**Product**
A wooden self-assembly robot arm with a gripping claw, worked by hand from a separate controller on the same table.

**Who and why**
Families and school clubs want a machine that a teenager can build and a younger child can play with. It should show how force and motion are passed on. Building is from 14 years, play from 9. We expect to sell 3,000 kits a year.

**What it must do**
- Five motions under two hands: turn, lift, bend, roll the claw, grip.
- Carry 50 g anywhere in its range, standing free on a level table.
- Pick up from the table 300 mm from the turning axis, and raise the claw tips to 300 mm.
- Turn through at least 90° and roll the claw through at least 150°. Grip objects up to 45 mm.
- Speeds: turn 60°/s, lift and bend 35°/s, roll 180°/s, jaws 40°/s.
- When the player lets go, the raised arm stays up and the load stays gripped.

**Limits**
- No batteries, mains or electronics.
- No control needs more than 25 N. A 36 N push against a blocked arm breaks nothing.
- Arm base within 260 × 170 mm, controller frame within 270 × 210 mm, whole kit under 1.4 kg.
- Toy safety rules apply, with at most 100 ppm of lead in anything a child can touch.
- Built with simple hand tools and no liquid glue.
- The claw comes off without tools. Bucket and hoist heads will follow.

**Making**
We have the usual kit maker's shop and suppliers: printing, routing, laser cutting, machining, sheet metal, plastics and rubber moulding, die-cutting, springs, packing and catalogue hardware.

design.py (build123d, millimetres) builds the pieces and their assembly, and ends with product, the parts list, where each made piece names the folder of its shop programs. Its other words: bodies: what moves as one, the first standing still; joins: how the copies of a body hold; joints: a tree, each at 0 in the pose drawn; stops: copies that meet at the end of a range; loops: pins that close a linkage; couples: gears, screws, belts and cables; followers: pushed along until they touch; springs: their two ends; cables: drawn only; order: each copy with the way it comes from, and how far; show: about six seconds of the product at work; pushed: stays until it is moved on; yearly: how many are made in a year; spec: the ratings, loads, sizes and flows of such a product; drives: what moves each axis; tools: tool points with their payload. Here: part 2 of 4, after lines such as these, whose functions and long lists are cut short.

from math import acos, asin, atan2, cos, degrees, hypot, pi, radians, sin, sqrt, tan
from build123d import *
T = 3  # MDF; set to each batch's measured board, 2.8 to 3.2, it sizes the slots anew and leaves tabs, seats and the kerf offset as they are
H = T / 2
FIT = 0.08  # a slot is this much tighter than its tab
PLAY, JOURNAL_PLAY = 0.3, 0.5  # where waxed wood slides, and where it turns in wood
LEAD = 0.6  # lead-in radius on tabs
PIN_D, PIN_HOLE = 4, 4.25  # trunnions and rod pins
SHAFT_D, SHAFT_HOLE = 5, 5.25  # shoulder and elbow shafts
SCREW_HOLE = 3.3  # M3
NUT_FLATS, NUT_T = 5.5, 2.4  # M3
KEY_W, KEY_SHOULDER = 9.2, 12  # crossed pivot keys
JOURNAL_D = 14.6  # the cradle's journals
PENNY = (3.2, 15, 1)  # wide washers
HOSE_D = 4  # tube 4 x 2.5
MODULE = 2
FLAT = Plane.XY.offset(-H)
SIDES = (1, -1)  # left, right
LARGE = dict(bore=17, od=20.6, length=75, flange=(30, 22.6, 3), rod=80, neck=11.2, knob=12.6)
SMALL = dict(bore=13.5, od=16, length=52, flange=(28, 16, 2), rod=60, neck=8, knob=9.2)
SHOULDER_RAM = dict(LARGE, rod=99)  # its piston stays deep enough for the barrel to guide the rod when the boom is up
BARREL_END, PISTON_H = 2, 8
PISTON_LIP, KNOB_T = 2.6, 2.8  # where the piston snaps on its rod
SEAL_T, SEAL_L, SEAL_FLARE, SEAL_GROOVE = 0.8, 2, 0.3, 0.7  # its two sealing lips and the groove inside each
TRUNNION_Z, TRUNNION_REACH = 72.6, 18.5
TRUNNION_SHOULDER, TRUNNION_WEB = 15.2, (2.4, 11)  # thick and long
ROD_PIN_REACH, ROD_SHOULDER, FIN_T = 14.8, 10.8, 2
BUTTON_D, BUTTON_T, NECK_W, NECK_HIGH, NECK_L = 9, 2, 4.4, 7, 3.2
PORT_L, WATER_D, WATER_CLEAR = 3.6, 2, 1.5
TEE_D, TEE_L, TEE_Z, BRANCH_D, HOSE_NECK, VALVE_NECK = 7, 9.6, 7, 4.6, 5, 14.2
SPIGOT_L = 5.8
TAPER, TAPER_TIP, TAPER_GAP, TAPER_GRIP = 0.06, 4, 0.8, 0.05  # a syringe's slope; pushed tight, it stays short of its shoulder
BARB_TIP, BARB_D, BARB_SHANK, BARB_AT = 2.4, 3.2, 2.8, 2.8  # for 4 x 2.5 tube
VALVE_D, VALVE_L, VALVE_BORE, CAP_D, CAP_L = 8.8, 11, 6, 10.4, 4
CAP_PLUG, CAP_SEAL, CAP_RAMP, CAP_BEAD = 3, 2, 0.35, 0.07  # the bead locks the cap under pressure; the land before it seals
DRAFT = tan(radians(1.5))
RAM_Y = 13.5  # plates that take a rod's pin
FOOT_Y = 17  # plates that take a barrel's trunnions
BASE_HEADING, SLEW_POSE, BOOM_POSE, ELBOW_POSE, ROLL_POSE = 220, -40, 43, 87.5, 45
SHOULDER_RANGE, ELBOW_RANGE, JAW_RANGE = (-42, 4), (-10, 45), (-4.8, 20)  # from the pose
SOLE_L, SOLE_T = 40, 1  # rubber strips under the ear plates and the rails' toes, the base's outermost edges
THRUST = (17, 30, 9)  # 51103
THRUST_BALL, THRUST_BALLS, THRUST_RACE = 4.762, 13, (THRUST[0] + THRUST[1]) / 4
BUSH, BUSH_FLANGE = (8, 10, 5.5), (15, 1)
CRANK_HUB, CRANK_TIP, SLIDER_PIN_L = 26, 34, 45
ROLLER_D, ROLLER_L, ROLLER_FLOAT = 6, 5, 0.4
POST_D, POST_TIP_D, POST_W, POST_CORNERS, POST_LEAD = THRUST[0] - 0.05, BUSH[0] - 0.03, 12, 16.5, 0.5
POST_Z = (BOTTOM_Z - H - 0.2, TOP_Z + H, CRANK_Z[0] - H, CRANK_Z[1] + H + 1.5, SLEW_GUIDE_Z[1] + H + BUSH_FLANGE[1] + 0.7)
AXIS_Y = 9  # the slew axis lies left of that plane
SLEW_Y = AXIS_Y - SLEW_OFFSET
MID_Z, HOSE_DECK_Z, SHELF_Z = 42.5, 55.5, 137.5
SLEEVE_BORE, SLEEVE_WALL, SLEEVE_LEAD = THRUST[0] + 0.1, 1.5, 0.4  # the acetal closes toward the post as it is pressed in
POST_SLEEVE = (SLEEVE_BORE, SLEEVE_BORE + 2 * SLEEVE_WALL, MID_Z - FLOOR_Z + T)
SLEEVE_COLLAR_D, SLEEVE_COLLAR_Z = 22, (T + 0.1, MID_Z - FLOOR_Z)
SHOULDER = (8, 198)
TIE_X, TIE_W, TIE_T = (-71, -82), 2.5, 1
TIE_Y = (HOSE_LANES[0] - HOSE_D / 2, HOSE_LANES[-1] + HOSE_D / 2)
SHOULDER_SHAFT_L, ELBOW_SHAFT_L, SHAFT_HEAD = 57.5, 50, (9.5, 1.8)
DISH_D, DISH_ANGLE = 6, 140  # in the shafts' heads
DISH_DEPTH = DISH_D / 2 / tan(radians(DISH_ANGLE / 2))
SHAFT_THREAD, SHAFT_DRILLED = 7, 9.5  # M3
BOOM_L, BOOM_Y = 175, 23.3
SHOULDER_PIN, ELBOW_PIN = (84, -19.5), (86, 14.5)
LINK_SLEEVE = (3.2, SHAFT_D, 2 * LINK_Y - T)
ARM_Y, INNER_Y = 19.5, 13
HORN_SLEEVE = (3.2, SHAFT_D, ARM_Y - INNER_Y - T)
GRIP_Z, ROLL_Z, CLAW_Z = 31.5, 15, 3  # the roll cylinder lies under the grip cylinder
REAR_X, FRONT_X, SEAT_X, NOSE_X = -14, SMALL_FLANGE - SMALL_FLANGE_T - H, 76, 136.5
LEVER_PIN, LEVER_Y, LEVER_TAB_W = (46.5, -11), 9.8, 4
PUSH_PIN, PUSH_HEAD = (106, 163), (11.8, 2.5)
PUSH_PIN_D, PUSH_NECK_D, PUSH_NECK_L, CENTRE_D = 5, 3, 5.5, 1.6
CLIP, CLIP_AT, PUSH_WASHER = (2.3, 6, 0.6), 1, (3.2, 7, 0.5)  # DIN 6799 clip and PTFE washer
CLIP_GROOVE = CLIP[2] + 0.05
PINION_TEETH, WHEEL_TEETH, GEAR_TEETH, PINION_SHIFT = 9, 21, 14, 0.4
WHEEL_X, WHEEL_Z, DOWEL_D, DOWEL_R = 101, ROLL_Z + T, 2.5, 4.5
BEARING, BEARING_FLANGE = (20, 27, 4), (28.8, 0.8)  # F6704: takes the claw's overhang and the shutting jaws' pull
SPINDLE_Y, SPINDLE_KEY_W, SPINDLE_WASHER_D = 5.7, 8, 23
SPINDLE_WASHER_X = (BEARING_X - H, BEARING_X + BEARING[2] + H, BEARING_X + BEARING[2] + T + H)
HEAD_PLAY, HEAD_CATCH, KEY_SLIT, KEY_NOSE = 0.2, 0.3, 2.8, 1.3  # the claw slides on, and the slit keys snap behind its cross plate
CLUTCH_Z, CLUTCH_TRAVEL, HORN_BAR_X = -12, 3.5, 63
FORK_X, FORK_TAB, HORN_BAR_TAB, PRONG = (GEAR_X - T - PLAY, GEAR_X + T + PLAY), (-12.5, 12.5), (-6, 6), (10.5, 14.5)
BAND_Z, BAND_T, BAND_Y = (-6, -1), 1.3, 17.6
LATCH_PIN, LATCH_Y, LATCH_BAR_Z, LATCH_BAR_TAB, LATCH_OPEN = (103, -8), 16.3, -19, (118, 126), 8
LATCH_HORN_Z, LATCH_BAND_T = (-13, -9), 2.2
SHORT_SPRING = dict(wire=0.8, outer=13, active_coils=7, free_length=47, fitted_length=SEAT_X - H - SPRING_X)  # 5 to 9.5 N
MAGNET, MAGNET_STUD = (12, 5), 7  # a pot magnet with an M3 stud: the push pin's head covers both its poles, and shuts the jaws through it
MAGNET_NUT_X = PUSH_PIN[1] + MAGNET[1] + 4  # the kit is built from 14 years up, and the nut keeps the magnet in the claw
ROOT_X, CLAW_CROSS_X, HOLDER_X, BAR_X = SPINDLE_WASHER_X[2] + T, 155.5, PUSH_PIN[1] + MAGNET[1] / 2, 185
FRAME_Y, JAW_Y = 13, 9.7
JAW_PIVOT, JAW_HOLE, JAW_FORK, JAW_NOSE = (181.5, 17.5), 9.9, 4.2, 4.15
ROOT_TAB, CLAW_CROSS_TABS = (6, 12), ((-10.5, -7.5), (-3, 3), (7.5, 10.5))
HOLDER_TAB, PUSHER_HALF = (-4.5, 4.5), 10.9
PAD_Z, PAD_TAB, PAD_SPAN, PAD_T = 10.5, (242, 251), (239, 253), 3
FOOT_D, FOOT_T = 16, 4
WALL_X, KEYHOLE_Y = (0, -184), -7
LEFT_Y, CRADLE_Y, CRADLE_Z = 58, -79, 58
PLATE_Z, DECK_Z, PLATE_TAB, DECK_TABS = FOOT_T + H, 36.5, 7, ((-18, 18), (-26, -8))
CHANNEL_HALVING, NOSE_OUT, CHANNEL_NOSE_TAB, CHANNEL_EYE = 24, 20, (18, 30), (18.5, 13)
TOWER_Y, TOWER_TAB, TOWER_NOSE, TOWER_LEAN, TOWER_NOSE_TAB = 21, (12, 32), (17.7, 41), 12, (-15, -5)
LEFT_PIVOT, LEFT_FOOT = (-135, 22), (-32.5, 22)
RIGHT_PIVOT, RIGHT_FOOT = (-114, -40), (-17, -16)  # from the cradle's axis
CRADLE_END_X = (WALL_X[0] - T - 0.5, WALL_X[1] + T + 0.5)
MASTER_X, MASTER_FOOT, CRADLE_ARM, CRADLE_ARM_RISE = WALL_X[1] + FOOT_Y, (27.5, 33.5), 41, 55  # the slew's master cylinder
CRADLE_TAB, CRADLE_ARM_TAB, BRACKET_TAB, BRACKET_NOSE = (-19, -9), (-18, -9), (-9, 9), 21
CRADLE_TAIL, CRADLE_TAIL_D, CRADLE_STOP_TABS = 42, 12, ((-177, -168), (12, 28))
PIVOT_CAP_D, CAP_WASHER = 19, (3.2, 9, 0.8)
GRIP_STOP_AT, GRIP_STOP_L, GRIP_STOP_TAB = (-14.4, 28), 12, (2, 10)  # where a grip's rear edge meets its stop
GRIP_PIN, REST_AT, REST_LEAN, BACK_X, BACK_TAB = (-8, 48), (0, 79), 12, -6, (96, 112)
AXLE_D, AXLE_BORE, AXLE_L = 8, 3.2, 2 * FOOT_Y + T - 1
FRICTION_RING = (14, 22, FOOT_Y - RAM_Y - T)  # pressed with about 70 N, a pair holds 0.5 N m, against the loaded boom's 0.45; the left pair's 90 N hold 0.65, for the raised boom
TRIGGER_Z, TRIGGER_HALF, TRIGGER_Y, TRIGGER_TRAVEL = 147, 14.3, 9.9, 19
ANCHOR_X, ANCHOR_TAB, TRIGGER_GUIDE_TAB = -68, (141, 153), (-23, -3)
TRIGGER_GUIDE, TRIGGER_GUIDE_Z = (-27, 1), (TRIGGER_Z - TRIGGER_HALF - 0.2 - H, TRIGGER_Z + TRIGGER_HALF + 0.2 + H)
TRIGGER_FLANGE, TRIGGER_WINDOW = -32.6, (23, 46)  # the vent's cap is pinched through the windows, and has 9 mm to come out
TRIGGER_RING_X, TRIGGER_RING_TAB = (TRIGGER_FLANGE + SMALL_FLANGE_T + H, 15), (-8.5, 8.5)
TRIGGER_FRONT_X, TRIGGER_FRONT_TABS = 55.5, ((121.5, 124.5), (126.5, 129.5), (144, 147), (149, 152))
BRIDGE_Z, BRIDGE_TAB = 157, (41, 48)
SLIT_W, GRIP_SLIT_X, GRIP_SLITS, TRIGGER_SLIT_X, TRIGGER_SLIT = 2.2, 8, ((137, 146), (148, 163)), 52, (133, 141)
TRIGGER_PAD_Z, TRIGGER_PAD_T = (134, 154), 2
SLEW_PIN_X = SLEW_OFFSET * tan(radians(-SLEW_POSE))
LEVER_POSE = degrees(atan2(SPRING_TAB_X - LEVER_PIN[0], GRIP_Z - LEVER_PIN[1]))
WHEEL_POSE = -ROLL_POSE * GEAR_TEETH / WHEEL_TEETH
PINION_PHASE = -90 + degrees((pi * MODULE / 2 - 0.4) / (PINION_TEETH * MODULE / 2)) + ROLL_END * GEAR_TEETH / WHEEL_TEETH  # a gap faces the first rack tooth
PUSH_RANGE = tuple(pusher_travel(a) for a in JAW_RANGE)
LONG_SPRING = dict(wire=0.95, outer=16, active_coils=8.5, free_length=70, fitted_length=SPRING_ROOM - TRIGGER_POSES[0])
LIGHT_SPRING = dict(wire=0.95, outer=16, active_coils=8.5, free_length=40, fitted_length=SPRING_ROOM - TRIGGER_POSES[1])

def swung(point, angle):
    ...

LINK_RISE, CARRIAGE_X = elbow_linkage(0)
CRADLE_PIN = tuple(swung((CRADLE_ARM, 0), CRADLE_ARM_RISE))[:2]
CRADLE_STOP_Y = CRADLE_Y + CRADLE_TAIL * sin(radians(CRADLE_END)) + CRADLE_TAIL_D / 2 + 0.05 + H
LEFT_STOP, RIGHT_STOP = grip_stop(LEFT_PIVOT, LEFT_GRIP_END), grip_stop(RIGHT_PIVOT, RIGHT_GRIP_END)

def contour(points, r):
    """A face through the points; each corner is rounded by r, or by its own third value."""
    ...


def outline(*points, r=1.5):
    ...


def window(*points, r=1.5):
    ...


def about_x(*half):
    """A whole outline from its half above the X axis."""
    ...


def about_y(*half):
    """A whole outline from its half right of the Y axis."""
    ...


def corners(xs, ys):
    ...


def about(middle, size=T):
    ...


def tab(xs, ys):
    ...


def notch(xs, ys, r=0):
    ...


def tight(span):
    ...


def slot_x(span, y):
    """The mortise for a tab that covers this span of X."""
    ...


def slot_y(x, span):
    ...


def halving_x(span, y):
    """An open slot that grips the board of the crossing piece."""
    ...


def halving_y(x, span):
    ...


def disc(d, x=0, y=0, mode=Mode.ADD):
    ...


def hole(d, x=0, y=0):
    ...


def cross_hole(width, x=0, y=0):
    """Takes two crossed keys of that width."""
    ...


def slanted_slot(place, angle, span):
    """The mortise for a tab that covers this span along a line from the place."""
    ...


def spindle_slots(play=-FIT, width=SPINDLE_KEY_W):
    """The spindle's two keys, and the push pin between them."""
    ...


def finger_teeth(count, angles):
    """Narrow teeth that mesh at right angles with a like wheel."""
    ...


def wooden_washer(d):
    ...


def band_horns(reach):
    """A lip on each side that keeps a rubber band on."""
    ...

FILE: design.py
def make_pinion():
    # Involute, 20 degrees
    with BuildPart() as piece:
        with BuildSketch(FLAT):
            pitch = PINION_TEETH * MODULE / 2
            base, root, tip = pitch * cos(radians(20)), pitch - (1.25 - PINION_SHIFT) * MODULE, pitch + 2.3
            involute = lambda r: tan(acos(base / r)) - acos(base / r)
            half = lambda r: (pi / 2 + 2 * PINION_SHIFT * tan(radians(20))) / PINION_TEETH - 0.01 + involute(pitch) - involute(max(r, base))
            flank = lambda r, s: Vector(r * cos(half(r)), s * r * sin(half(r)))
            disc(2 * root)
            arcs = [Edge.make_three_point_arc(flank(base, s), flank((base + tip) / 2, s), flank(tip, s)) for s in SIDES]
            foot = Wire.make_polygon([flank(base, 1), flank(root - 0.5, 1), flank(root - 0.5, -1), flank(base, -1)], close=False)
            tooth = Face(Wire([*arcs, *foot.edges(), Edge.make_line(flank(tip, 1), flank(tip, -1))]))
            with PolarLocations(0, PINION_TEETH, start_angle=PINION_PHASE):
                add(tooth if tooth.normal_at().Z > 0 else -tooth)
            hole(SCREW_HOLE)
            for s in SIDES:
                hole(DOWEL_D - FIT, 0, s * DOWEL_R)
        extrude(amount=T)
    return piece.part


def make_wheel():
    """Toothed only where it meets the claw gear."""
    with BuildPart() as piece:
        with BuildSketch(FLAT):
            disc((WHEEL_TEETH - 2.5) * MODULE)
            finger_teeth(WHEEL_TEETH, [k * 360 / WHEEL_TEETH for k in range(-5, 6)])
            hole(SCREW_HOLE)
            for s in SIDES:
                hole(DOWEL_D - FIT, 0, s * DOWEL_R)
                window((-8, s * 3), (-14, s * 3), (-12, s * 8.5), (-7, s * 7), r=1)
        extrude(amount=T)
    return piece.part


def make_claw_gear():
    # Slides on the spindle's keys, out of mesh
    with BuildPart() as piece:
        with BuildSketch(FLAT):
            disc((GEAR_TEETH - 2.5) * MODULE)
            finger_teeth(GEAR_TEETH, [90 + (k + 0.5) * 360 / GEAR_TEETH for k in range(GEAR_TEETH)])
            spindle_slots(PLAY)
        extrude(amount=T)
    return piece.part


def make_spindle_key():
    # The claw plugs on the two keys' ends, which are slit and spring out behind its cross plate; 25 N pull it off them
    with BuildPart() as piece:
        with BuildSketch(FLAT):
            collar, edge, (rear, front) = SPINDLE_WASHER_X[0] - H, SPINDLE_KEY_W / 2, about(CLAW_CROSS_X)
            neck, tip = edge - HEAD_CATCH, front + KEY_NOSE
            outline(*about_x((119, edge, LEAD), (rear - 1, edge), (rear - 0.4, neck), (front, neck), (front + HEAD_CATCH, edge), (tip - 0.7, edge), (tip, neck - 0.2)), r=0)
            tab((collar - 2.8, collar), (-5.3, 5.3))
            notch((SPINDLE_WASHER_X[1] + H, tip + 2), about(0, KEY_SLIT), r=1.2)
        extrude(amount=T)
    return piece.part


def make_spindle_washer():
    with BuildPart() as piece:
        with BuildSketch(FLAT):
            disc(SPINDLE_WASHER_D)
            spindle_slots()
        extrude(amount=T)
    return piece.part


def make_spindle_journal():
    # Pressed into the bearing
    with BuildPart() as piece:
        with BuildSketch(FLAT):
            disc(BEARING[0] + FIT)
            spindle_slots()
        extrude(amount=T)
    return piece.part


def make_clutch_plate():
    # Carries the forks; its prongs slide in the nose plate
    with BuildPart() as piece:
        with BuildSketch(FLAT):
            edge = INNER_Y - H - PLAY
            outline(*about_x((HORN_BAR_X - 5, edge), (116.5, edge), (116.5, PRONG[1]), (NOSE_X + 1, PRONG[1]), (NOSE_X + 1, PRONG[0]), (130.5, PRONG[0])), r=LEAD)
            slot_y(HORN_BAR_X, HORN_BAR_TAB)
            for x in FORK_X:
                slot_y(x, FORK_TAB)
            notch(FORK_X, (-9, 9))
            window(*about_x((82, 5), (106, 5)))
        extrude(amount=T)
    return piece.part


def make_clutch_fork():
    # One stands on each side of the claw gear
    with BuildPart() as piece:
        with BuildSketch(FLAT):
            outline(*about_y((14.3, CLUTCH_Z + H), (14.3, 8)), r=1)
            tab(FORK_TAB, (CLUTCH_Z - H, 0))
            hole(18.4, 0, CLAW_Z)
            notch((-9.2, 9.2), (CLAW_Z, 12))
        extrude(amount=T)
    return piece.part


def make_horn_bar():
    """The rubber bands pull it back; a finger pushes it forward to free the gear."""
    with BuildPart() as piece:
        with BuildSketch(FLAT):
            outline(*about_y((INNER_Y - H - PLAY, CLUTCH_Z + H), (INNER_Y - H - PLAY, 0)), r=LEAD)
            tab(HORN_BAR_TAB, (CLUTCH_Z - H, -5))
            tab((-INNER_Y - H - 1, INNER_Y + H + 1), (BAND_Z[0] - 1, BAND_Z[1] + 1))
            band_horns(ARM_Y + H)
        extrude(amount=T)
    return piece.part


def make_latch_side():
    with BuildPart() as piece:
        with BuildSketch(FLAT):
            outline((98, -11), (99, -4), (107, -4), (116, -12), (131, -14), (132, -17, 0), (138, -17, 0.5), (138, -19), (131, -23.5), (116, -23.5), (107, -15), r=2)
            hole(SCREW_HOLE, *LATCH_PIN)
            slot_x(LATCH_BAR_TAB, LATCH_BAR_Z)
        extrude(amount=T)
    return piece.part


def make_latch_bar():
    # Catches the tongue of bucket or hoist; the claw holds on by the keys' snap and its magnet
    with BuildPart() as piece:
        with BuildSketch(FLAT):
            outline(*about_x((LATCH_BAR_TAB[0] - 2, LATCH_Y - H), (LATCH_BAR_TAB[1] + 2, LATCH_Y - H), (133, 6)), r=LEAD)
            tab(LATCH_BAR_TAB, (-LATCH_Y - H, LATCH_Y + H))
            tab((LATCH_BAR_TAB[1] - 4, LATCH_BAR_TAB[1]), (-ARM_Y - H - 3.5, 0))
        extrude(amount=T)
    return piece.part


# ================================================================ claw
def make_root_disc():
    with BuildPart() as piece:
        with BuildSketch(FLAT):
            disc(45)
            spindle_slots(HEAD_PLAY)
            hole(PUSH_HEAD[0] + 2 * PLAY)
            for s in SIDES:
                for t in SIDES:
                    slot_y(s * FRAME_Y, [t * z for z in ROOT_TAB])
        extrude(amount=T)
    return piece.part


def make_claw_frame():
    with BuildPart() as piece:
        with BuildSketch(FLAT):
            outline(*about_x((151, 0, 0), (151, 3), (ROOT_X + H, 4.5, 0), (ROOT_X + H, 13, 0.5), (156, 17.5),
                             (166, 21), (180, 25.5), (188, 24), (191.5, 14.5), (175.5, 7.5, 1)), r=2.5)
            notch((HOLDER_X - H + PUSH_RANGE[0] - 2 * PLAY, HOLDER_X + H + PUSH_RANGE[1] + 2 * PLAY), (HOLDER_TAB[0] - 0.15, HOLDER_TAB[1] + 0.15))
            for span in CLAW_CROSS_TABS:
                slot_y(CLAW_CROSS_X, span)
            for s in SIDES:
                tab((ROOT_X - H, 151), [s * z for z in ROOT_TAB])
                hole(JAW_HOLE, JAW_PIVOT[0], s * JAW_PIVOT[1])
                window((163.5, s * 9), (167, s * 8.5), (174, s * 13), (174, s * 16), (163.5, s * 13.5), r=0.5)
        extrude(amount=T)
    return piece.part


def make_claw_cross():
    with BuildPart() as piece:
        with BuildSketch(FLAT):
            outline(*corners((H - FRAME_Y, FRAME_Y - H), (CLAW_CROSS_TABS[0][0], CLAW_CROSS_TABS[2][1])), r=0)
            for span in CLAW_CROSS_TABS:
                tab((-FRAME_Y - H, FRAME_Y + H), span)
            spindle_slots(HEAD_PLAY / 2, SPINDLE_KEY_W - 2 * HEAD_CATCH)
            hole(PUSH_HEAD[0] + 2 * PLAY)
        extrude(amount=T)
    return piece.part


def make_magnet_holder():
    """Centres the magnet and keeps it from unscrewing; slides in the frames' windows."""
    with BuildPart() as piece:
        with BuildSketch(FLAT):
            outline(*about_y((6, -10.5), (FRAME_Y - H - 0.2, -7), (FRAME_Y - H - 0.2, 7), (6, 10.5)), r=1)
            tab((-FRAME_Y - H, FRAME_Y + H), HOLDER_TAB)
            hole(MAGNET[0] - FIT)
            slot_x((-PUSHER_HALF, PUSHER_HALF), 0)
        extrude(amount=T)
    return piece.part


def make_pusher():
    # Traps the magnet's nut in a T-slot and hooks into the jaw bar, so that no pull depends on a tight tab
    with BuildPart() as piece:
        with BuildSketch(FLAT):
            rear, seat = about(HOLDER_X, MAGNET[1])
            outline(*about_x((rear, PUSHER_HALF), (171, PUSHER_HALF), (174.5, 7.5), (BAR_X + H + 2 * T, 7.5)), r=LEAD)
            notch((rear - 1, seat), about(0, MAGNET[0] + PLAY))
            notch((rear, seat + MAGNET_STUD + 1), about(0, SCREW_HOLE))
            notch((MAGNET_NUT_X, MAGNET_NUT_X + NUT_T + PLAY), about(0, NUT_FLATS + 0.1))
            halving_y(BAR_X, (0, 10))
        extrude(amount=T)
    return piece.part


def make_jaw_bar():
    """Lies in the forks of all four jaw plates."""
    with BuildPart() as piece:
        with BuildSketch(FLAT):
            outline(*corners((-FRAME_Y - H, FRAME_Y + H), (-8, 8)), r=1)
            halving_x((-FRAME_Y - T, 0), 0)
        extrude(amount=T)
    return piece.part


def make_jaw_plate():
    with BuildPart() as piece:
        with BuildSketch(FLAT):
            outline((150.5, 21.5, 1), (155, 25), (183, 26.5), (214, 27.5), (216, 29), (227, 29.8, 5), (264, 16, 3), (264.5, 10, 2.5),
                    (252, 6.8), (240, 7.2, 4), (222, 17), (197, 15.5), (192, 12), (195.5, 7), (194, 2),
                    (BAR_X + 4.3, 1.7, 0), (BAR_X + 2.8, 7, 0), (BAR_X + 3, 9.8, 0.8), (BAR_X - 3, 9.8, 0.8), (BAR_X - 2.8, 7, 0),
                    (BAR_X - 4.3, 2.6, 0), (177.5, 3), (175.5, 9), (170, 14.5), (158, 20.3), r=2)
            with Locations((BAR_X, JAW_FORK)), PolarLocations(JAW_NOSE, 2, start_angle=-sum(JAW_RANGE) / 2):
                Circle(2.5)  # the noses that bear on the bar, square to it at half stroke
            cross_hole(KEY_W, *JAW_PIVOT)
            window((190.5, 19.5), (199, 19.5), (204, 23.5), (190.5, 23), r=0.4)
            window((205, 20.3), (221, 20.5), (228, 25.5), (210, 24.3), r=0.4)
            window((231, 23.5), (232, 17.5), (239, 14.7), (252, 14.7), (252, 16), r=0.8)
            window((162, 21.7), (170, 18), (173, 18), (172, 22.7), r=0.4)
            slot_x(PAD_TAB, PAD_Z)
        extrude(amount=T)
    return piece.part


def make_pad_plate():
    with BuildPart() as piece:
        with BuildSketch(FLAT):
            outline(*corners(PAD_SPAN, (H - JAW_Y, JAW_Y - H)), r=LEAD)
            tab(PAD_TAB, (-JAW_Y - H, JAW_Y + H))
        extrude(amount=T)
    return piece.part


def pivot_key(reach, between):
    """Two of them, one turned end for end, slide together into a cross-shaped shaft."""
    with BuildPart() as piece:
        with BuildSketch(FLAT):
            tab((-reach, reach), about(0, KEY_W))
            if between:
                tab((-between, between), about(0, KEY_SHOULDER))
            halving_x((0, reach + 1), 0)
        extrude(amount=T)
    return piece.part


def make_jaw_key():
    return pivot_key(FRAME_Y + H, JAW_Y - H)


def make_cradle_key():
    return pivot_key(5, 0)


def make_cross_washer():
    """The journal of a crossed key."""
    with BuildPart() as piece:
        with BuildSketch(FLAT):
            disc(JOURNAL_D)
            cross_hole(KEY_W)
        extrude(amount=T)
    return piece.part


def make_cradle_journal():
    # Screwed to the cradle's front under the pivot cap
    return wooden_washer(JOURNAL_D)


def make_pivot_cap():
    return wooden_washer(PIVOT_CAP_D)


# ================================================================ controller
def make_controller_floor():
    # H-shaped, so that the cradle swings clear
    with BuildPart() as piece:
        with BuildSketch(FLAT):
            front, rear = WALL_X[0] - H, WALL_X[1] + H
            outline((front, 78), (-25, 78), (-50, 45), (-115, 45), (-140, 78), (rear, 78), (rear, -104),
                    (-158, -104), (-148, -40), (-112, -40), (-60, -50), (-25, -104), (front, -104), r=3)
            for y in (LEFT_Y, CRADLE_Y):
                tab((rear - T, -178), about(y, 2 * PLATE_TAB))
                tab((-8, front + T), about(y, 2 * PLATE_TAB))
            slot_y(MASTER_X + FOOT_Y, BRACKET_TAB)
            slot_x(CRADLE_STOP_TABS[0], CRADLE_STOP_Y)
            window(*about_x((-30, 22), (-55, 15)), r=3)
            window(*about_x((-85, 15), (-115, 22)), r=3)
        extrude(amount=T)
    return piece.part


def make_controller_deck():
    with BuildPart() as piece:
        with BuildSketch(FLAT):
            front, rear = WALL_X[0] - H, WALL_X[1] + H
            outline(*about_x((front, 30), (-12, 30), (-55, 22), (-130, 22), (-172, 30), (rear, 30)), r=2)
            notch((rear - T, MASTER_X + RAM_Y - H), (-7, 40))  # the slew's master barrel rises through it
            notch((rear, MASTER_X + FOOT_Y + 2 * T), (BRACKET_TAB[1] + 2 * T, 40))
            tab((front - T, front + T), DECK_TABS[0])
            tab((rear - T, rear + T), DECK_TABS[1])
            window(*about_x((-17, 18), (-53, 10)), r=2)
            window(*about_x((-104, 10), (-140, 16)), r=2)
            slot_y(MASTER_X + FOOT_Y, BRACKET_TAB)
        extrude(amount=T)
    return piece.part


def controller_wall(front):
    with BuildPart() as piece:
        with BuildSketch(FLAT):
            outline((-106, 6), (-101, 0), (-57, 0), (-47, 8), (28, 8), (38, 0), (76, 0), (81, 6), (81, 39), (78, 43), (-39, 43, 6),
                    (-54, 61), (-66, 61), (-71, 69), (-87, 69), (-92, 61), (-102, 61), (-106, 54), r=2.5)
            hole(JOURNAL_D + JOURNAL_PLAY, CRADLE_Y, CRADLE_Z)
            slot_x(DECK_TABS[0 if front else 1], DECK_Z)
            for y in (LEFT_Y, CRADLE_Y):
                slot_x(about(y, 2 * PLATE_TAB), PLATE_Z)
            for s in SIDES:
                halving_y(LEFT_Y + s * FOOT_Y, (CHANNEL_HALVING, 50))
                slot_y(CRADLE_Y + s * TOWER_Y, TOWER_TAB)
            if front:
                window(*[(KEYHOLE_Y + y, z) for y, z in about_y((11, 14), (7, 31))], r=3)  # all five hoses leave here
                notch(about(KEYHOLE_Y, HOSE_D + 0.4), (25, 50))
                with Locations((CRADLE_Y, CRADLE_Z)):
                    SlotArc(Edge.make_circle(20.5, start_angle=-125, end_angle=-55), 15, mode=Mode.SUBTRACT)  # the elbow master's valve swings in it
            else:
                hole(PIN_HOLE, *MASTER_FOOT)
                slot_y(CRADLE_STOP_Y, CRADLE_STOP_TABS[1])
        extrude(amount=T)
    return piece.part


def make_controller_front():
    return controller_wall(front=True)


def make_controller_rear():
    return controller_wall(front=False)


def make_tower_side():
    with BuildPart() as piece:
        with BuildSketch(FLAT):
            outline((H, 1), (13, 1), (23, 23), (15, 61), (H, 61), r=2)
            tab((-H, 5), TOWER_TAB)
            hole(4, 7, 55.5)
            with Locations(Location(TOWER_NOSE, TOWER_LEAN)):
                notch((-H, T), tight(TOWER_NOSE_TAB))
            notch(about(7, SLIT_W), (41, 48))
        extrude(amount=T)
    return piece.part


def make_tower_nose():
    with BuildPart() as piece:
        with BuildSketch(FLAT):
            edge = TOWER_Y - H
            outline(*about_y((edge, -18), (edge, 19), (edge - 4, 19), (edge - 7, 15)), r=1)
            tab((-TOWER_Y - H, TOWER_Y + H), TOWER_NOSE_TAB)
        extrude(amount=T)
    return piece.part


def make_channel_side():
    """Carries the left grip and its master cylinder, and ties the two walls together."""
    with BuildPart() as piece:
        with BuildSketch(FLAT):
            front, rear, floor = WALL_X[0] + NOSE_OUT + 6, WALL_X[1] - NOSE_OUT - 6, PLATE_Z + H
            outline((front - 7, floor), (front, 14), (front, 36), (front - 6, 43), (-18, 43), (-32, 31), (-108, 31),
                    (-122, 43), (-136, 43), (-146, 57), (-165, 57), (-175, 43), (rear + 6, 43), (rear, 36), (rear, 14), (rear + 7, floor), r=2.5)
            for x in WALL_X:
                halving_y(x, (0, CHANNEL_HALVING))
            for x in (WALL_X[0] + NOSE_OUT, WALL_X[1] - NOSE_OUT):
                slot_y(x, CHANNEL_NOSE_TAB)
            hole(3.5, *CHANNEL_EYE)
            hole(PIN_HOLE, *LEFT_FOOT)
            hole(SHAFT_HOLE, *LEFT_PIVOT)
            slanted_slot(*LEFT_STOP, GRIP_STOP_TAB)
            notch((-11, 0), (0, 17), r=1)  # the shoulder master's hose turns out here
            notch(about(MASTER_X, 16), (0, 34), r=5)
            window((-42, 13), (-48, 25), (-88, 25), (-94, 13), r=2)
        extrude(amount=T)
    return piece.part


def make_channel_nose():
    with BuildPart() as piece:
        with BuildSketch(FLAT):
            edge = FOOT_Y - H
            outline(*about_y((edge - 4, 8), (edge, 12), (edge, 40), (edge - 6, 40), (edge - 9, 35)), r=1)
            tab((-FOOT_Y - H, FOOT_Y + H), CHANNEL_NOSE_TAB)
        extrude(amount=T)
    return piece.part


def make_master_bracket():
    # Takes the front trunnion of the slew's master barrel
    with BuildPart() as piece:
        with BuildSketch(FLAT):
            outline((-20, PLATE_Z + H), (BRACKET_NOSE, PLATE_Z + H), (BRACKET_NOSE, 26.5), (35, 26.5), (35, 42), (BRACKET_NOSE, 42),
                    (BRACKET_NOSE, DECK_Z - H, 0), (-20, DECK_Z - H))
            tab(BRACKET_TAB, (PLATE_Z - H, DECK_Z + H))
            hole(PIN_HOLE, *MASTER_FOOT)
        extrude(amount=T)
    return piece.part


def make_grip_stop():
    # Lies across channel or cradle, edge on to the grip
    with BuildPart() as piece:
        with BuildSketch(FLAT):
            outline(*corners((0, GRIP_STOP_L), (H - FOOT_Y, FOOT_Y - H)), r=LEAD)
            tab(GRIP_STOP_TAB, (-FOOT_Y - H, FOOT_Y + H))
        extrude(amount=T)
    return piece.part


def make_cradle_stop():
    # Stands between floor and rear wall, and meets the cradle's tail
    with BuildPart() as piece:
        with BuildSketch(FLAT):
            wall, floor, (foot, back) = WALL_X[1] + H, PLATE_Z + H, CRADLE_STOP_TABS
            outline((wall, floor, 0), (foot[1] + 2, floor), (foot[1] + 2, 14), (wall + 6, back[1] + 2), (wall, back[1] + 2, 0), r=1)
            tab(foot, (floor - T, floor + T))
            tab((wall - T, wall + T), back)
        extrude(amount=T)
    return piece.part


def make_cradle_side():
    with BuildPart() as piece:
        with BuildSketch(FLAT):
            front, rear, keel = CRADLE_END_X[0] - H, CRADLE_END_X[1] + H, RIGHT_PIVOT[0]
            outline((front, -4), (-20, -4), (-25, -7), (-98, -7), (-103, -5), (rear, -5), (rear, -21),
                    (keel - 20, -22), (keel - 11, -52, 6), (keel + 10, -52, 6), (keel + 29, -27), (front, -27), r=2)
            tab((rear - T, front + T), CRADLE_TAB)
            hole(PIN_HOLE, *RIGHT_FOOT)
            hole(SHAFT_HOLE, *RIGHT_PIVOT)
            slanted_slot(*RIGHT_STOP, GRIP_STOP_TAB)
            slot_y(MASTER_X + RAM_Y, CRADLE_ARM_TAB)
        extrude(amount=T)
    return piece.part


def cradle_ear(*root):
    """Rises from these points to the slew master's rod pin."""
    outline(*root, *[tuple(swung((CRADLE_ARM, s * 7), CRADLE_ARM_RISE))[:2] + (0,) for s in (-1, 1)], r=0)
    disc(14, *CRADLE_PIN)
    hole(PIN_HOLE, *CRADLE_PIN)


def cradle_end(arm):
    with BuildPart() as piece:
        with BuildSketch(FLAT):
            if arm:
                outline(*about_y((CRADLE_TAIL_D / 2, -CRADLE_TAIL, 0), (9, -30), (22, -22), (22, -3), (8, 9)), r=4)
                disc(CRADLE_TAIL_D, 0, -CRADLE_TAIL)
                cradle_ear((-5, 7), (16, -4))
                cross_hole(KEY_W)
            else:
                outline(*about_y((12, -32), (22, -24), (22, -3), (8, 9)), r=4)
                notch((-7, 7), (-28, -12), r=3)
                hole(SCREW_HOLE)
            for s in SIDES:
                slot_y(s * FOOT_Y, CRADLE_TAB)
        extrude(amount=T)
    return piece.part


def make_cradle_front():
    return cradle_end(arm=False)


def make_cradle_rear():
    return cradle_end(arm=True)


def make_cradle_arm():
    # With the rear end plate it takes the pin of the slew's master rod
    with BuildPart() as piece:
        with BuildSketch(FLAT):
            edge = FOOT_Y - H
            outline((-edge, -22), (edge, -22), (edge, -2, 0), (-edge, -2), r=2)
            tab((-FOOT_Y - H, FOOT_Y + H), CRADLE_ARM_TAB)
            cradle_ear((-10, -2), (edge, -2))
        extrude(amount=T)
    return piece.part


# ================================================================ grips and triggers
def make_grip_side():
    with BuildPart() as piece:
        with BuildSketch(FLAT):
            outline((-13, -12, 11), (13, -12, 11), (16, 45, 30), (13, 70, 10), (17, 88, 10), (12, 99, 10), (15, 110, 10), (10, 121, 6),
                    (18, 130, 5), (18, 164), (13, 169), (ANCHOR_X + 16, 169), (ANCHOR_X + 8, 175, 1.5), (ANCHOR_X - 8, 164), (ANCHOR_X - 8, 136),
                    (-32, 128, 10), (-19, 116, 10), (-19, 72, 20), (-15, 50, 20), r=3)
            hole(SHAFT_D - FIT)
            hole(PIN_HOLE, *GRIP_PIN)
            slot_y(BACK_X, BACK_TAB)
            slot_y(ANCHOR_X, ANCHOR_TAB)
            for z in TRIGGER_GUIDE_Z:
                slot_x(TRIGGER_GUIDE_TAB, z)
            for span in GRIP_SLITS:
                notch(about(GRIP_SLIT_X, SLIT_W), span)
            with Locations(Location(REST_AT, REST_LEAN)):
                Rectangle(25, T - FIT, align=(Align.MIN, Align.CENTER), mode=Mode.SUBTRACT)
        extrude(amount=T)
    return piece.part


def make_hand_rest():
    with BuildPart() as piece:
        with BuildSketch(FLAT):
            outline(*about_x((-20, 22, 4), (14, 25, 12), (30, 15, 10)), r=3)
            notch((-25, -6), (-9, 9), r=2)  # the trigger's hose runs down here
            for s in SIDES:
                halving_x((-25, 0), s * RAM_Y)
        extrude(amount=T)
    return piece.part


def make_grip_back():
    # Spaces the grip's sides
    with BuildPart() as piece:
        with BuildSketch(FLAT):
            outline(*corners((H - RAM_Y, RAM_Y - H), (BACK_TAB[0] - 6, BACK_TAB[1] + 6)), r=1)
            tab((-RAM_Y - H, RAM_Y + H), BACK_TAB)
        extrude(amount=T)
    return piece.part


def make_trigger_guide():
    """One above and one below the trigger."""
    with BuildPart() as piece:
        with BuildSketch(FLAT):
            outline(*corners(TRIGGER_GUIDE, (H - RAM_Y, RAM_Y - H)), r=LEAD)
            tab(TRIGGER_GUIDE_TAB, (-RAM_Y - H, RAM_Y + H))
        extrude(amount=T)
    return piece.part


def make_rod_anchor():
    # Holds the trigger rod's button and seats its spring
    with BuildPart() as piece:
        with BuildSketch(FLAT):
            outline(*corners((H - RAM_Y, RAM_Y - H), (TRIGGER_Z - 12, TRIGGER_Z + 18)), r=1)
            tab((-RAM_Y - H, RAM_Y + H), ANCHOR_TAB)
            crown = TRIGGER_Z + (NECK_HIGH - NECK_W) / 2
            hole(NECK_W + PLAY, 0, crown)
            notch(about(0, NECK_W + PLAY), (TRIGGER_Z - 20, crown))
        extrude(amount=T)
    return piece.part

def make_trigger_plate():
    """Drawn released; its lug stops on the upper guide, its tail on the anchor."""
    with BuildPart() as piece:
        with BuildSketch(FLAT):
            rear, (low, high) = ANCHOR_X + H + TRIGGER_TRAVEL, about(TRIGGER_Z, 2 * TRIGGER_HALF)
            outline((rear, low), (38, low), (49, 118), (60, 118), (61, 154), (53, high), (TRIGGER_GUIDE[0], high, 0),
                    (TRIGGER_GUIDE[0], high + T, 0.5), (TRIGGER_GUIDE[0] - 8, high + T), (TRIGGER_GUIDE[0] - 11, high), (rear, high), r=2)
            notch(TRIGGER_WINDOW, about(TRIGGER_Z, 12), r=1)
            notch(about(TRIGGER_SLIT_X, SLIT_W), TRIGGER_SLIT)
            slot_x(BRIDGE_TAB, BRIDGE_Z)
            for x in TRIGGER_RING_X:
                slot_y(x, [TRIGGER_Z + z for z in TRIGGER_RING_TAB])
            for span in TRIGGER_FRONT_TABS:
                slot_y(TRIGGER_FRONT_X, span)
        extrude(amount=T)
    return piece.part


def make_trigger_ring():
    # Holds the master barrel in the trigger
    with BuildPart() as piece:
        with BuildSketch(FLAT):
            outline(*corners((H - TRIGGER_Y, TRIGGER_Y - H), (-13, 13)), r=1)
            tab((-TRIGGER_Y - H, TRIGGER_Y + H), TRIGGER_RING_TAB)
            hole(SMALL["od"] - FIT)
        extrude(amount=T)
    return piece.part


def make_trigger_front():
    with BuildPart() as piece:
        with BuildSketch(FLAT):
            outline(*corners((H - TRIGGER_Y, TRIGGER_Y - H), (120, 155)), r=1)
            for span in TRIGGER_FRONT_TABS:
                tab((-TRIGGER_Y - H, TRIGGER_Y + H), span)
        extrude(amount=T)
    return piece.part


def make_trigger_bridge():
    with BuildPart() as piece:
        with BuildSketch(FLAT):
            outline(*corners((BRIDGE_TAB[0] - 2, BRIDGE_TAB[1] + 2), (H - TRIGGER_Y, TRIGGER_Y - H)), r=LEAD)
            tab(BRIDGE_TAB, (-TRIGGER_Y - H, TRIGGER_Y + H))
        extrude(amount=T)
    return piece.part


# ================================================================ cylinders
def turned(*points):
    """A body of revolution about Z from points (radius, z)."""
    with BuildPart() as body:
        with BuildSketch(Plane.XZ):
            Polygon(*points, align=None)
        revolve(axis=Axis.Z)
    return body.part


def lens(d, z0, z1):
    """A moulded disc: both faces fall away from the axis, for draft."""
    fall = d / 2 * DRAFT
    return turned((0, z0), (d / 2, z0 + fall), (d / 2, z1 - fall), (0, z1))


def taper_socket(mouth, way=1):
    """The room for a valve base's taper, from its mouth at that z inward."""
    wide, deep = (TAPER_TIP + TAPER * (SPIGOT_L - TAPER_GAP) - TAPER_GRIP) / 2, BARREL_END + PORT_L
    return turned((0, mouth), (wide, mouth), (wide - TAPER * deep / 2, mouth + way * deep), (0, mouth + way * deep))


def barrel_bore(size):
    """The water room, with a lead-in for the piston."""
    r, floor = size["bore"] / 2, size["length"] - BARREL_END
    return turned((0, 0), (r + 0.4, 0), (r, 1.2), (r, floor - 0.5), (r - 0.5, floor), (0, floor))


def barrel(size, trunnions):
    """Open at z = 0. The flange's ears lie along X, the trunnions along Y."""
    r, length, (long, wide, thick) = size["od"] / 2, size["length"], size["flange"]
    with BuildPart() as piece:
        with BuildSketch():
            SlotOverall(long, wide)
        extrude(amount=thick)
        add(turned((0, 0), (long, 0), (long, thick - (long - r) * DRAFT), (r, thick), (0, thick)), mode=Mode.INTERSECT)
        add(turned((0, 0), (r, 0), (r, length - 0.9), (r - 0.7, length - 0.2), (TEE_D / 2, length),
                   (TEE_D / 2, length + PORT_L - 0.1), (TAPER_TIP / 2, length + PORT_L), (0, length + PORT_L)))
        if trunnions:
            with BuildSketch(Plane.YZ.offset(-TRUNNION_WEB[0] / 2)):
                Polygon(*about_y((r - 0.5, TRUNNION_Z - TRUNNION_WEB[1]), (TRUNNION_SHOULDER, TRUNNION_Z - PIN_D), (TRUNNION_SHOULDER, TRUNNION_Z)), align=None)
            extrude(amount=TRUNNION_WEB[0])
            for s in SIDES:
                with Locations(Location((0, 0, TRUNNION_Z), (-90 * s, 0, 0))):
                    add(turned((0, r - 2), (PIN_D / 2, r - 2), (PIN_D / 2, TRUNNION_REACH - 0.4), (PIN_D / 2 - 0.4, TRUNNION_REACH), (0, TRUNNION_REACH)))
        add([barrel_bore(size), taper_socket(length + PORT_L, -1)], mode=Mode.SUBTRACT)
    return piece.part


def make_large_barrel():
    return barrel(LARGE, trunnions=True)


def make_small_barrel():
    return barrel(SMALL, trunnions=False)


def rod_stem(size, *steps):
    """Four fins within the steps (radius, z), then the piston's seat and the knob that it snaps over."""
    r, seat = size["bore"] / 2 - 0.4, size["rod"] - PISTON_H
    with BuildPart() as stem:
        with BuildSketch():
            Rectangle(FIN_T, 2 * r + 1)
            Polygon(*about_x((-r - 0.5, FIN_T / 2 - 0.25), (0, FIN_T / 2), (r + 0.5, FIN_T / 2 - 0.25)), align=None)
        extrude(amount=size["rod"])
        neck, knob = size["neck"] / 2, seat + PISTON_LIP
        add(turned((0, steps[0][1]), *steps, (r - 0.2, seat - 1), (neck, seat - 1), (neck, knob + 1), (0, knob + 1)), mode=Mode.INTERSECT)
        add(lens(2 * r, seat - 2, seat))
        add(lens(size["knob"], knob, knob + KNOB_T))
    return stem.part


def pinned_rod(size):
    """Its cross pin lies along Y at z = 0."""
    with BuildPart() as piece:
        add(rod_stem(size, (1.5, 0), (5.5, 9), (5.5, 27), (7.9, 30)))
        with BuildSketch(Plane.YZ.offset(-FIN_T / 2)):
            Polygon(*about_y((ROD_SHOULDER, 0), (ROD_SHOULDER, 3), (5, 9)), align=None)
        extrude(amount=FIN_T)
        r = PIN_D / 2
        with Locations(Rotation(90, 0, 0)):
            add(turned(*about_x((0, ROD_PIN_REACH), (r - 0.4, ROD_PIN_REACH), (r, ROD_PIN_REACH - 0.4))))
    return piece.part


def make_large_rod():
    return pinned_rod(LARGE)


def make_shoulder_rod():
    return pinned_rod(SHOULDER_RAM)


def make_small_rod():
    """Its button's face lies at z = 0."""
    collar = BUTTON_T + NECK_L
    with BuildPart() as piece:
        add(rod_stem(SMALL, (4, collar + 0.8), (6.15, collar + 4)))
        add(lens(BUTTON_D, 0, BUTTON_T))
        add(lens(BUTTON_D, collar, collar + 1.6))
        with BuildSketch(Plane.XY.offset(1)):
            SlotOverall(NECK_HIGH, NECK_W)  # its flats key the rod in its slot
        extrude(amount=collar)
    return piece.part


def seal_groove(size, face, way):
    """Frees a lip from the piston's body, from its face at that z inward."""
    lip, floor = size["bore"] / 2 - SEAL_T, face + way * SEAL_L
    return turned((lip + SEAL_FLARE, face), (lip - 0.2, floor), (lip - 0.2 - SEAL_GROOVE / 2, floor), (lip + SEAL_FLARE - 1.5 * SEAL_GROOVE, face))


def piston_pockets(size):
    """What opens at the back: the room for the rod's knob, and the rear lip's groove."""
    neck, knob = size["neck"] / 2, size["knob"] / 2
    return [turned((0, 0), (neck + 0.5, 0), (neck, 0.8), (neck, PISTON_LIP), (knob, PISTON_LIP), (knob, PISTON_LIP + KNOB_T), (0, PISTON_LIP + KNOB_T)),
            seal_groove(size, 0, 1)]


def piston(size):
    # The body clears the bore. Two thin lips lean on it, and the water presses the front one home, suction the rear one.
    # Of 60 Shore A and greased with silicone, a small piston drags about 1.5 N and a large one 2 N
    edge, waist = size["bore"] / 2 + SEAL_FLARE, size["bore"] / 2 - 0.2
    with BuildPart() as piece:
        add(turned((0, 0), (edge - 0.2, 0), (edge, 0.3), (waist, SEAL_L + 0.3), (waist, PISTON_H - SEAL_L - 0.3),
                   (edge, PISTON_H - 0.5), (edge - 0.35, PISTON_H), (0, PISTON_H)))
        add([*piston_pockets(size), seal_groove(size, PISTON_H, -1)], mode=Mode.SUBTRACT)
    return piece.part


def make_large_piston():
    return piston(LARGE)


def make_small_piston():
    return piston(SMALL)


def spigot(start, body, hose, way=1):
    """Profile points from a body's end to the tip of a spigot: a barb for the hose, or a taper for a barrel or a vent valve."""
    barb = [(BARB_SHANK, 0), (BARB_SHANK, BARB_AT), (BARB_D, BARB_AT), (BARB_D, BARB_AT + 0.5), (BARB_TIP, SPIGOT_L)]
    taper = [(TAPER_TIP + TAPER * SPIGOT_L, 0), (TAPER_TIP, SPIGOT_L)]
    return [(d / 2, start + way * z) for d, z in [(body, 0), *(barb if hose else taper), (0, SPIGOT_L)]]


def tee_ways(angled):
    """A valve base's three water ways: to the barrel, straight on, and the branch."""
    def way(start, tip, hose):
        inner, outer = (WATER_CLEAR, WATER_CLEAR) if hose else (WATER_D - 0.2, WATER_D)
        return turned((0, start), (inner / 2, start), (outer / 2, tip), (0, tip))

    meet, neck = TEE_Z + WATER_D, VALVE_NECK if angled else HOSE_NECK
    return [way(meet, PORT_L + TAPER_GAP - SPIGOT_L, False), way(meet, TEE_L + SPIGOT_L, angled),
            Location((0, 0, TEE_Z), (0, 90, 0)) * way(0, neck + SPIGOT_L, not angled)]


def tee(angled):
    """Stands in the barrel's port, with one spigot along Z and one along X, for the hose and the vent valve."""
    with BuildPart() as piece:
        add(turned(*spigot(PORT_L + TAPER_GAP, TEE_D, False, -1)[::-1], *spigot(TEE_L, TEE_D, angled)))
        with Locations(Location((0, 0, TEE_Z), (0, 90, 0))):
            add(turned((0, 0), (BRANCH_D / 2, 0), *spigot(VALVE_NECK if angled else HOSE_NECK, BRANCH_D, not angled)))
        add(tee_ways(angled), mode=Mode.SUBTRACT)
    return piece.part


def make_valve_base():
    """Carries the valve straight on."""
    return tee(angled=False)


def make_angle_valve_base():
    """Carries the valve on its branch, above the water."""
    return tee(angled=True)


def make_vent_valve():
    """A clear cup on a taper. With the barrel's closed end uppermost and the cap pulled, a stroke of the master drives the air out."""
    r, bore, socket = VALVE_D / 2, VALVE_BORE / 2, BARREL_END + PORT_L
    with BuildPart() as piece:
        add(turned((0, 0), (3.2, 0), (3.35, 4.3), (r - 0.15, 5.3), (r, VALVE_L), (bore + 0.3, VALVE_L),
                   (bore, VALVE_L - 0.3), (bore, VALVE_L - CAP_SEAL), (bore + CAP_BEAD, VALVE_L - CAP_SEAL - CAP_RAMP),
                   (bore + CAP_BEAD, VALVE_L - CAP_PLUG), (bore - 0.2, socket + 1), (TAPER_TIP / 2 + 0.1, socket), (0, socket)))
        add(taper_socket(0), mode=Mode.SUBTRACT)
    return piece.part


def make_valve_cap():
    """Its head bears on the valve at z = 0, and overhangs it for the fingers. The bead lets go at about 30 N; the water pushes with 11 N at most."""
    r, plug, bead = CAP_D / 2, (VALVE_BORE + FIT) / 2, VALVE_BORE / 2 + CAP_BEAD
    with BuildPart() as piece:
        add(turned((2, -CAP_PLUG), (plug - 0.3, -CAP_PLUG), (bead, -CAP_SEAL - CAP_RAMP - 0.15), (bead, -CAP_SEAL - CAP_RAMP),
                   (plug, -CAP_SEAL - 0.12), (plug, 0), (r, 0), (r - 0.15, CAP_L - 0.4),
                   (r - 0.55, CAP_L), (0, CAP_L), (0, CAP_L - 2), (1.85, CAP_L - 2)))
        with PolarLocations(r + 0.3, 6, start_angle=30):
            Cone(0.7, 0.9, CAP_L, align=(Align.CENTER, Align.CENTER, Align.MIN), mode=Mode.SUBTRACT)  # flutes for the fingers
    return piece.part


# ================================================================ turned pieces, springs and pads
def tapped_hole(face, way):
    """M3, from an end face at that z inward."""
    profile = [(0, 0), (1.5, 0), (1.5, SHAFT_THREAD), (1.25, SHAFT_THREAD), (1.25, SHAFT_DRILLED), (0, SHAFT_DRILLED + 1.25 / tan(radians(59)))]
    return turned(*[(r, face + way * z) for r, z in profile])


def joint_shaft(length):
    """The head bears at z = 0; an M3 screw and washer in the far end keep it in."""
    r, head, high = SHAFT_D / 2, SHAFT_HEAD[0] / 2, SHAFT_HEAD[1]
    with BuildPart() as piece:
        add(turned((0, high - DISH_DEPTH), (DISH_D / 2, high), (head - 0.5, high), (head, high - 0.5), (head, 0), (r, 0), (r, 0.3 - length), (r - 0.3, -length), (0, -length)))
        add(tapped_hole(-length, 1), mode=Mode.SUBTRACT)
    return piece.part


def make_shoulder_shaft():
    return joint_shaft(SHOULDER_SHAFT_L)


def make_elbow_shaft():
    return joint_shaft(ELBOW_SHAFT_L)


def make_post():
    # One square sits in both plates of the base and one carries the cranks; the turret turns on the journal and the tip
    (foot, journal, cranks, tip, top), corner, thin = POST_Z, POST_CORNERS / 2, POST_TIP_D / 2
    with BuildPart() as piece:
        with BuildSketch(Plane.XY.offset(foot)):
            Rectangle(POST_W, POST_W)
        extrude(amount=tip - foot)
        chamfer(piece.edges().filter_by(Plane.XY), POST_LEAD)
        add(turned(*corners((0, corner), (foot, tip))), mode=Mode.INTERSECT)
        add(turned(*corners((0, POST_D / 2), (journal, cranks))))
        add(turned((0, tip), (thin, tip), (thin, top - POST_LEAD), (thin - POST_LEAD, top), (0, top)))
        add([tapped_hole(foot, 1), tapped_hole(top, -1)], mode=Mode.SUBTRACT)
    return piece.part


def make_grip_axle():
    # Spaces the grip's sides against the friction bolt's pull, and turns in channel or cradle
    with BuildPart() as piece:
        r, bore, shoulder, end = SHAFT_D / 2, AXLE_BORE / 2, RAM_Y - H, AXLE_L / 2
        add(turned(*about_x((bore, end), (r - 0.3, end), (r, end - 0.3), (r, shoulder), (AXLE_D / 2, shoulder))))
    return piece.part


def make_push_pin():
    # Its neck turns in the push strip, and the claw's magnet clings to its head
    r, neck, head, length = PUSH_PIN_D / 2, PUSH_NECK_D / 2, PUSH_HEAD[0] / 2, PUSH_PIN[1] - PUSH_PIN[0]
    groove, groove_end = CLIP[0] / 2, CLIP_AT + CLIP_GROOVE
    with BuildPart() as piece:
        add(turned((0, CENTRE_D / 2), (CENTRE_D / 2, 0), (neck - 0.2, 0), (neck, 0.2), (neck, CLIP_AT), (groove, CLIP_AT), (groove, groove_end),
                   (neck, groove_end), (neck, PUSH_NECK_L), (r - 0.3, PUSH_NECK_L), (r, PUSH_NECK_L + 0.3), (r, length - PUSH_HEAD[1]),
                   (head, length - PUSH_HEAD[1]), (head, length - 0.3), (head - 0.3, length), (0, length)))
    return piece.part


def ring(bore, outside, high, edge=0):
    with BuildPart() as piece:
        with BuildSketch():
            Circle(outside / 2)
            if bore:
                Circle(bore / 2, mode=Mode.SUBTRACT)
        extrude(amount=high)
        if edge:
            chamfer(piece.edges().filter_by(GeomType.CIRCLE).group_by(SortBy.RADIUS)[-1], edge)
    return piece.part


def make_post_sleeve():
    # Pressed into floor and mid plate, which trap its collar; it turns on the post
    with BuildPart() as piece:
        add(ring(*POST_SLEEVE, edge=0.3))
        chamfer(piece.edges().filter_by(GeomType.CIRCLE).group_by(SortBy.RADIUS)[0], SLEEVE_LEAD)
        add(turned(*corners((POST_SLEEVE[0] / 2, SLEEVE_COLLAR_D / 2), SLEEVE_COLLAR_Z)))
    return piece.part


def make_link_sleeve():
    # The link bolt clamps both links on it, and it turns in the lugs
    return ring(*LINK_SLEEVE, edge=0.3)


def make_horn_sleeve():
    # Clamped between the two layers of the horn; the link turns on it
    return ring(*HORN_SLEEVE, edge=0.3)


def coil(spring):
    return ring(spring["outer"] - 2 * spring["wire"], spring["outer"], spring["fitted_length"])


def make_short_spring():
    return coil(SHORT_SPRING)


def make_long_spring():
    return coil(LONG_SPRING)


def make_light_spring():
    return coil(LIGHT_SPRING)


def pad(long, wide, thick, r=1.5):
    with BuildPart() as piece:
        with BuildSketch():
            RectangleRounded(long, wide, r)
        extrude(amount=thick)
    return piece.part


def make_jaw_pad():
    """Stands 1 mm proud of the jaw plates' edges."""
    return pad(PAD_SPAN[1] - PAD_SPAN[0], 2 * JAW_Y - T - 0.4, PAD_T)


def make_trigger_pad():
    return pad(2 * TRIGGER_Y - T - 0.4, TRIGGER_PAD_Z[1] - TRIGGER_PAD_Z[0], TRIGGER_PAD_T)


def make_foot():
    return ring(0, FOOT_D, FOOT_T)


def make_sole():
    return pad(SOLE_L, T, SOLE_T, r=1)


def make_friction_ring():
    return ring(*FRICTION_RING)


# ================================================================ bought pieces
def pan_screw(length):
    """M3, cross recess."""
    with BuildPart() as piece:
        add(turned((0, -length), (1.15, -length), (1.5, 0.35 - length), (1.5, 0), (2.8, 0), (2.8, 1.1), (2.4, 1.9), (1.6, 2.4), (0, 2.4)))
        with Locations((0, 0, 2.4)):
            Box(2.9, 0.7, 2.6, mode=Mode.SUBTRACT)
            Box(0.7, 2.9, 2.6, mode=Mode.SUBTRACT)
    return piece.part


def make_grip_bolt():
    return pan_screw(45)


def make_link_bolt():
    return pan_screw(40)


def make_shaft_screw():
    return pan_screw(6)


def make_horn_screw():
    return pan_screw(16)


def make_cap_screw():
    return pan_screw(16)


def make_short_screw():
    return pan_screw(10)


def nut(lock):
    with BuildPart() as piece:
        with BuildSketch():
            RegularPolygon(NUT_FLATS / 2, 6, major_radius=False)
        extrude(amount=NUT_T)
        if lock:
            add(turned((0, NUT_T), (2.6, NUT_T), (2.2, 4), (0, 4)))
        Cylinder(1.5, 10, mode=Mode.SUBTRACT)
    return piece.part


def make_nut():
    return nut(lock=False)


def make_lock_nut():
    return nut(lock=True)


def make_shaft_washer():
    return ring(3.2, 7, 0.5)


def make_roller():
    return ring(3.2, ROLLER_D, ROLLER_L, edge=0.2)


def make_wave_washer():
    return ring(3.2, 7, 0.5)


def make_penny_washer():
    return ring(*PENNY)


def make_cap_washer():
    return ring(*CAP_WASHER)


def make_push_washer():
    return ring(*PUSH_WASHER)


def make_push_clip():
    """Open toward X."""
    with BuildPart() as piece:
        with BuildSketch():
            disc(CLIP[1])
            hole(CLIP[0])
            notch((0, CLIP[1]), about(0, 0.9 * CLIP[0]))
        extrude(amount=CLIP[2])
    return piece.part


def make_post_bush():
    """Its flange bears at z = 0."""
    bore, r, flange, (_, high) = BUSH[0] / 2, BUSH[1] / 2, BUSH_FLANGE[0] / 2, BUSH_FLANGE
    with BuildPart() as piece:
        end = high - BUSH[2]
        add(turned((bore, end), (r - 0.46, end), (r, end + 0.8), (r, 0), (flange, 0), (flange, high), (bore + 0.3, high), (bore, high - 0.3)))
    return piece.part


def make_slider_pin():
    return ring(0, 3, SLIDER_PIN_L, edge=0.3)


def make_lever_pin():
    return ring(0, 3, 30, edge=0.3)


def make_wheel_axle():
    return ring(0, 3, 18, edge=0.3)


def make_latch_pin():
    return ring(0, 3, 35, edge=0.3)


def make_wheel_dowel():
    return ring(0, DOWEL_D, 2 * T, edge=0.2)


def make_magnet():
    """Its pole face lies at z = 0."""
    tip = MAGNET[1] + MAGNET_STUD
    with BuildPart() as piece:
        add(ring(0, *MAGNET, edge=0.2))
        add(turned((0, MAGNET[1]), (1.5, MAGNET[1]), (1.5, tip - 0.35), (1.15, tip), (0, tip)))
    return piece.part


def make_bearing_inner_ring():
    return ring(BEARING[0], 23.4, BEARING[2])


def make_bearing_outer_ring():
    r, flange, wide = BEARING[1] / 2, BEARING_FLANGE[0] / 2, BEARING[2]
    with BuildPart() as piece:
        seat = wide - BEARING_FLANGE[1]
        add(turned((11.75, 0), (r - 0.2, 0), (r, 0.2), (r, seat), (flange, seat), (flange, wide), (11.75, wide)))
    return piece.part


def thrust_washer(bore, outside):
    with BuildPart() as piece:
        add(ring(bore, outside, (THRUST[2] - 0.55 * THRUST_BALL) / 2))
        fillet(piece.edges().filter_by(GeomType.CIRCLE).group_by(Axis.Z)[0], 0.3)
        with Locations((0, 0, THRUST[2] / 2 + 0.02 * THRUST_BALL - 0.02)):
            Torus(THRUST_RACE, 0.52 * THRUST_BALL, mode=Mode.SUBTRACT)
    return piece.part


def make_thrust_shaft_washer():
    return thrust_washer(THRUST[0], THRUST[1] - 0.2)


def make_thrust_housing_washer():
    return thrust_washer(THRUST[0] + 1, THRUST[1])


def make_thrust_balls():
    with BuildPart() as piece:
        Cylinder(THRUST_RACE + 0.58 * THRUST_BALL, 0.35 * THRUST_BALL)  # the cage
        Cylinder(THRUST_RACE - 0.58 * THRUST_BALL, THRUST[2], mode=Mode.SUBTRACT)
        with PolarLocations(THRUST_RACE, THRUST_BALLS):
            Sphere(THRUST_BALL / 2)
    return piece.part


def band(thick, *inside):
    """A rubber band drawn taut round the points."""
    with BuildPart() as piece:
        with BuildSketch(Plane.XY.offset(-thick / 2)):
            loop = contour(list(inside), 0)
            add(loop)
            offset(amount=thick)
            add(loop, mode=Mode.SUBTRACT)
        extrude(amount=thick)
    return piece.part


def make_hose_tie():
    """Drawn shut round the deck and its four hoses, with its head underneath."""
    low, high = HOSE_DECK_Z - H, HOSE_DECK_Z + H + HOSE_D + 0.3
    with BuildPart() as piece:
        with BuildSketch(Plane.XY.offset(-TIE_W / 2)):
            loop = contour([(TIE_Y[0], low, 0), (TIE_Y[1], low, 0), (TIE_Y[1], high), (TIE_Y[0], high)], 1.5)
            add(loop)
            offset(amount=TIE_T)
            add(loop, mode=Mode.SUBTRACT)
        extrude(amount=TIE_W)
        with Locations((sum(TIE_Y) / 2, low - 2.2)):
            Box(4.6, 3.8, 4.6)
    return piece.part


def make_clutch_band():
    return band(BAND_T, *corners((FRONT_X - H, HORN_BAR_X + H), BAND_Z))


def make_latch_band():
    (bar_rear, bar_front), (bar_low, bar_high) = (LATCH_BAR_TAB[1] - 4, LATCH_BAR_TAB[1]), about(LATCH_BAR_Z)
    return band(LATCH_BAND_T, (bar_rear, bar_high), (bar_rear, bar_low), (bar_front, bar_low), (NOSE_X + H, LATCH_HORN_Z[0]),
                (NOSE_X + H, LATCH_HORN_Z[1]), (NOSE_X - H, LATCH_HORN_Z[1]))


# ================================================================ where things stand
def side(y, x=0, z=0):
    """Stands a piece that is drawn in X and Z."""
    return Pos(x, y, z) * Rot(90, 0, 0)


def deck(z, x=0, y=0):
    """Lays a piece that is drawn in X and Y."""
    return Pos(x, y, z)


def cross(x, y=0, z=0):
    """Stands a piece that is drawn in Y and Z, or turns a round piece's axis along X."""
    return Location(Plane((x, y, z), x_dir=(0, 1, 0), z_dir=(1, 0, 0)))


def outward(s, x, y, z):
    """Turns a round piece's axis to the left (1) or right (-1), at y from the middle."""
    return Pos(x, s * y, z) * Rot(-90 * s, 0, 0)


def xz(point, y=0):
    return Vector(point[0], y, point[1])


def at(frame, *point):
    return (frame * Pos(*point)).position


def way(frame, *direction):
    return (at(frame, *direction) - frame.position).normalized()


X, Y, Z = Vector(1, 0, 0), Vector(0, 1, 0), Vector(0, 0, 1)
OVER = Rot(180, 0, 0)
WORLD = Location()
BASE = Rot(0, 0, BASE_HEADING)
CRANK = BASE * Rot(0, 0, -90)
TURRET = BASE * Rot(0, 0, SLEW_POSE) * Pos(0, -AXIS_Y, 0)
SLIDER = TURRET * Pos(SLEW_PIN_X, SLEW_Y, 0)
BOOM = TURRET * Pos(xz(SHOULDER)) * Rot(0, -BOOM_POSE, 0)
FOREARM = BOOM * Pos(BOOM_L, 0, 0) * Rot(0, ELBOW_POSE, 0)
LEVER = FOREARM * Pos(xz(LEVER_PIN)) * Rot(0, LEVER_POSE, 0)
WHEEL = FOREARM * Pos(WHEEL_X, 0, 0) * Rot(0, 0, WHEEL_POSE)
CLAW = FOREARM * Pos(0, 0, CLAW_Z) * Rot(ROLL_POSE, 0, 0)
JAWS = (CLAW, CLAW * OVER)

CARRIAGE = BOOM * Pos(CARRIAGE_X, 0, ELBOW_PIN[1])
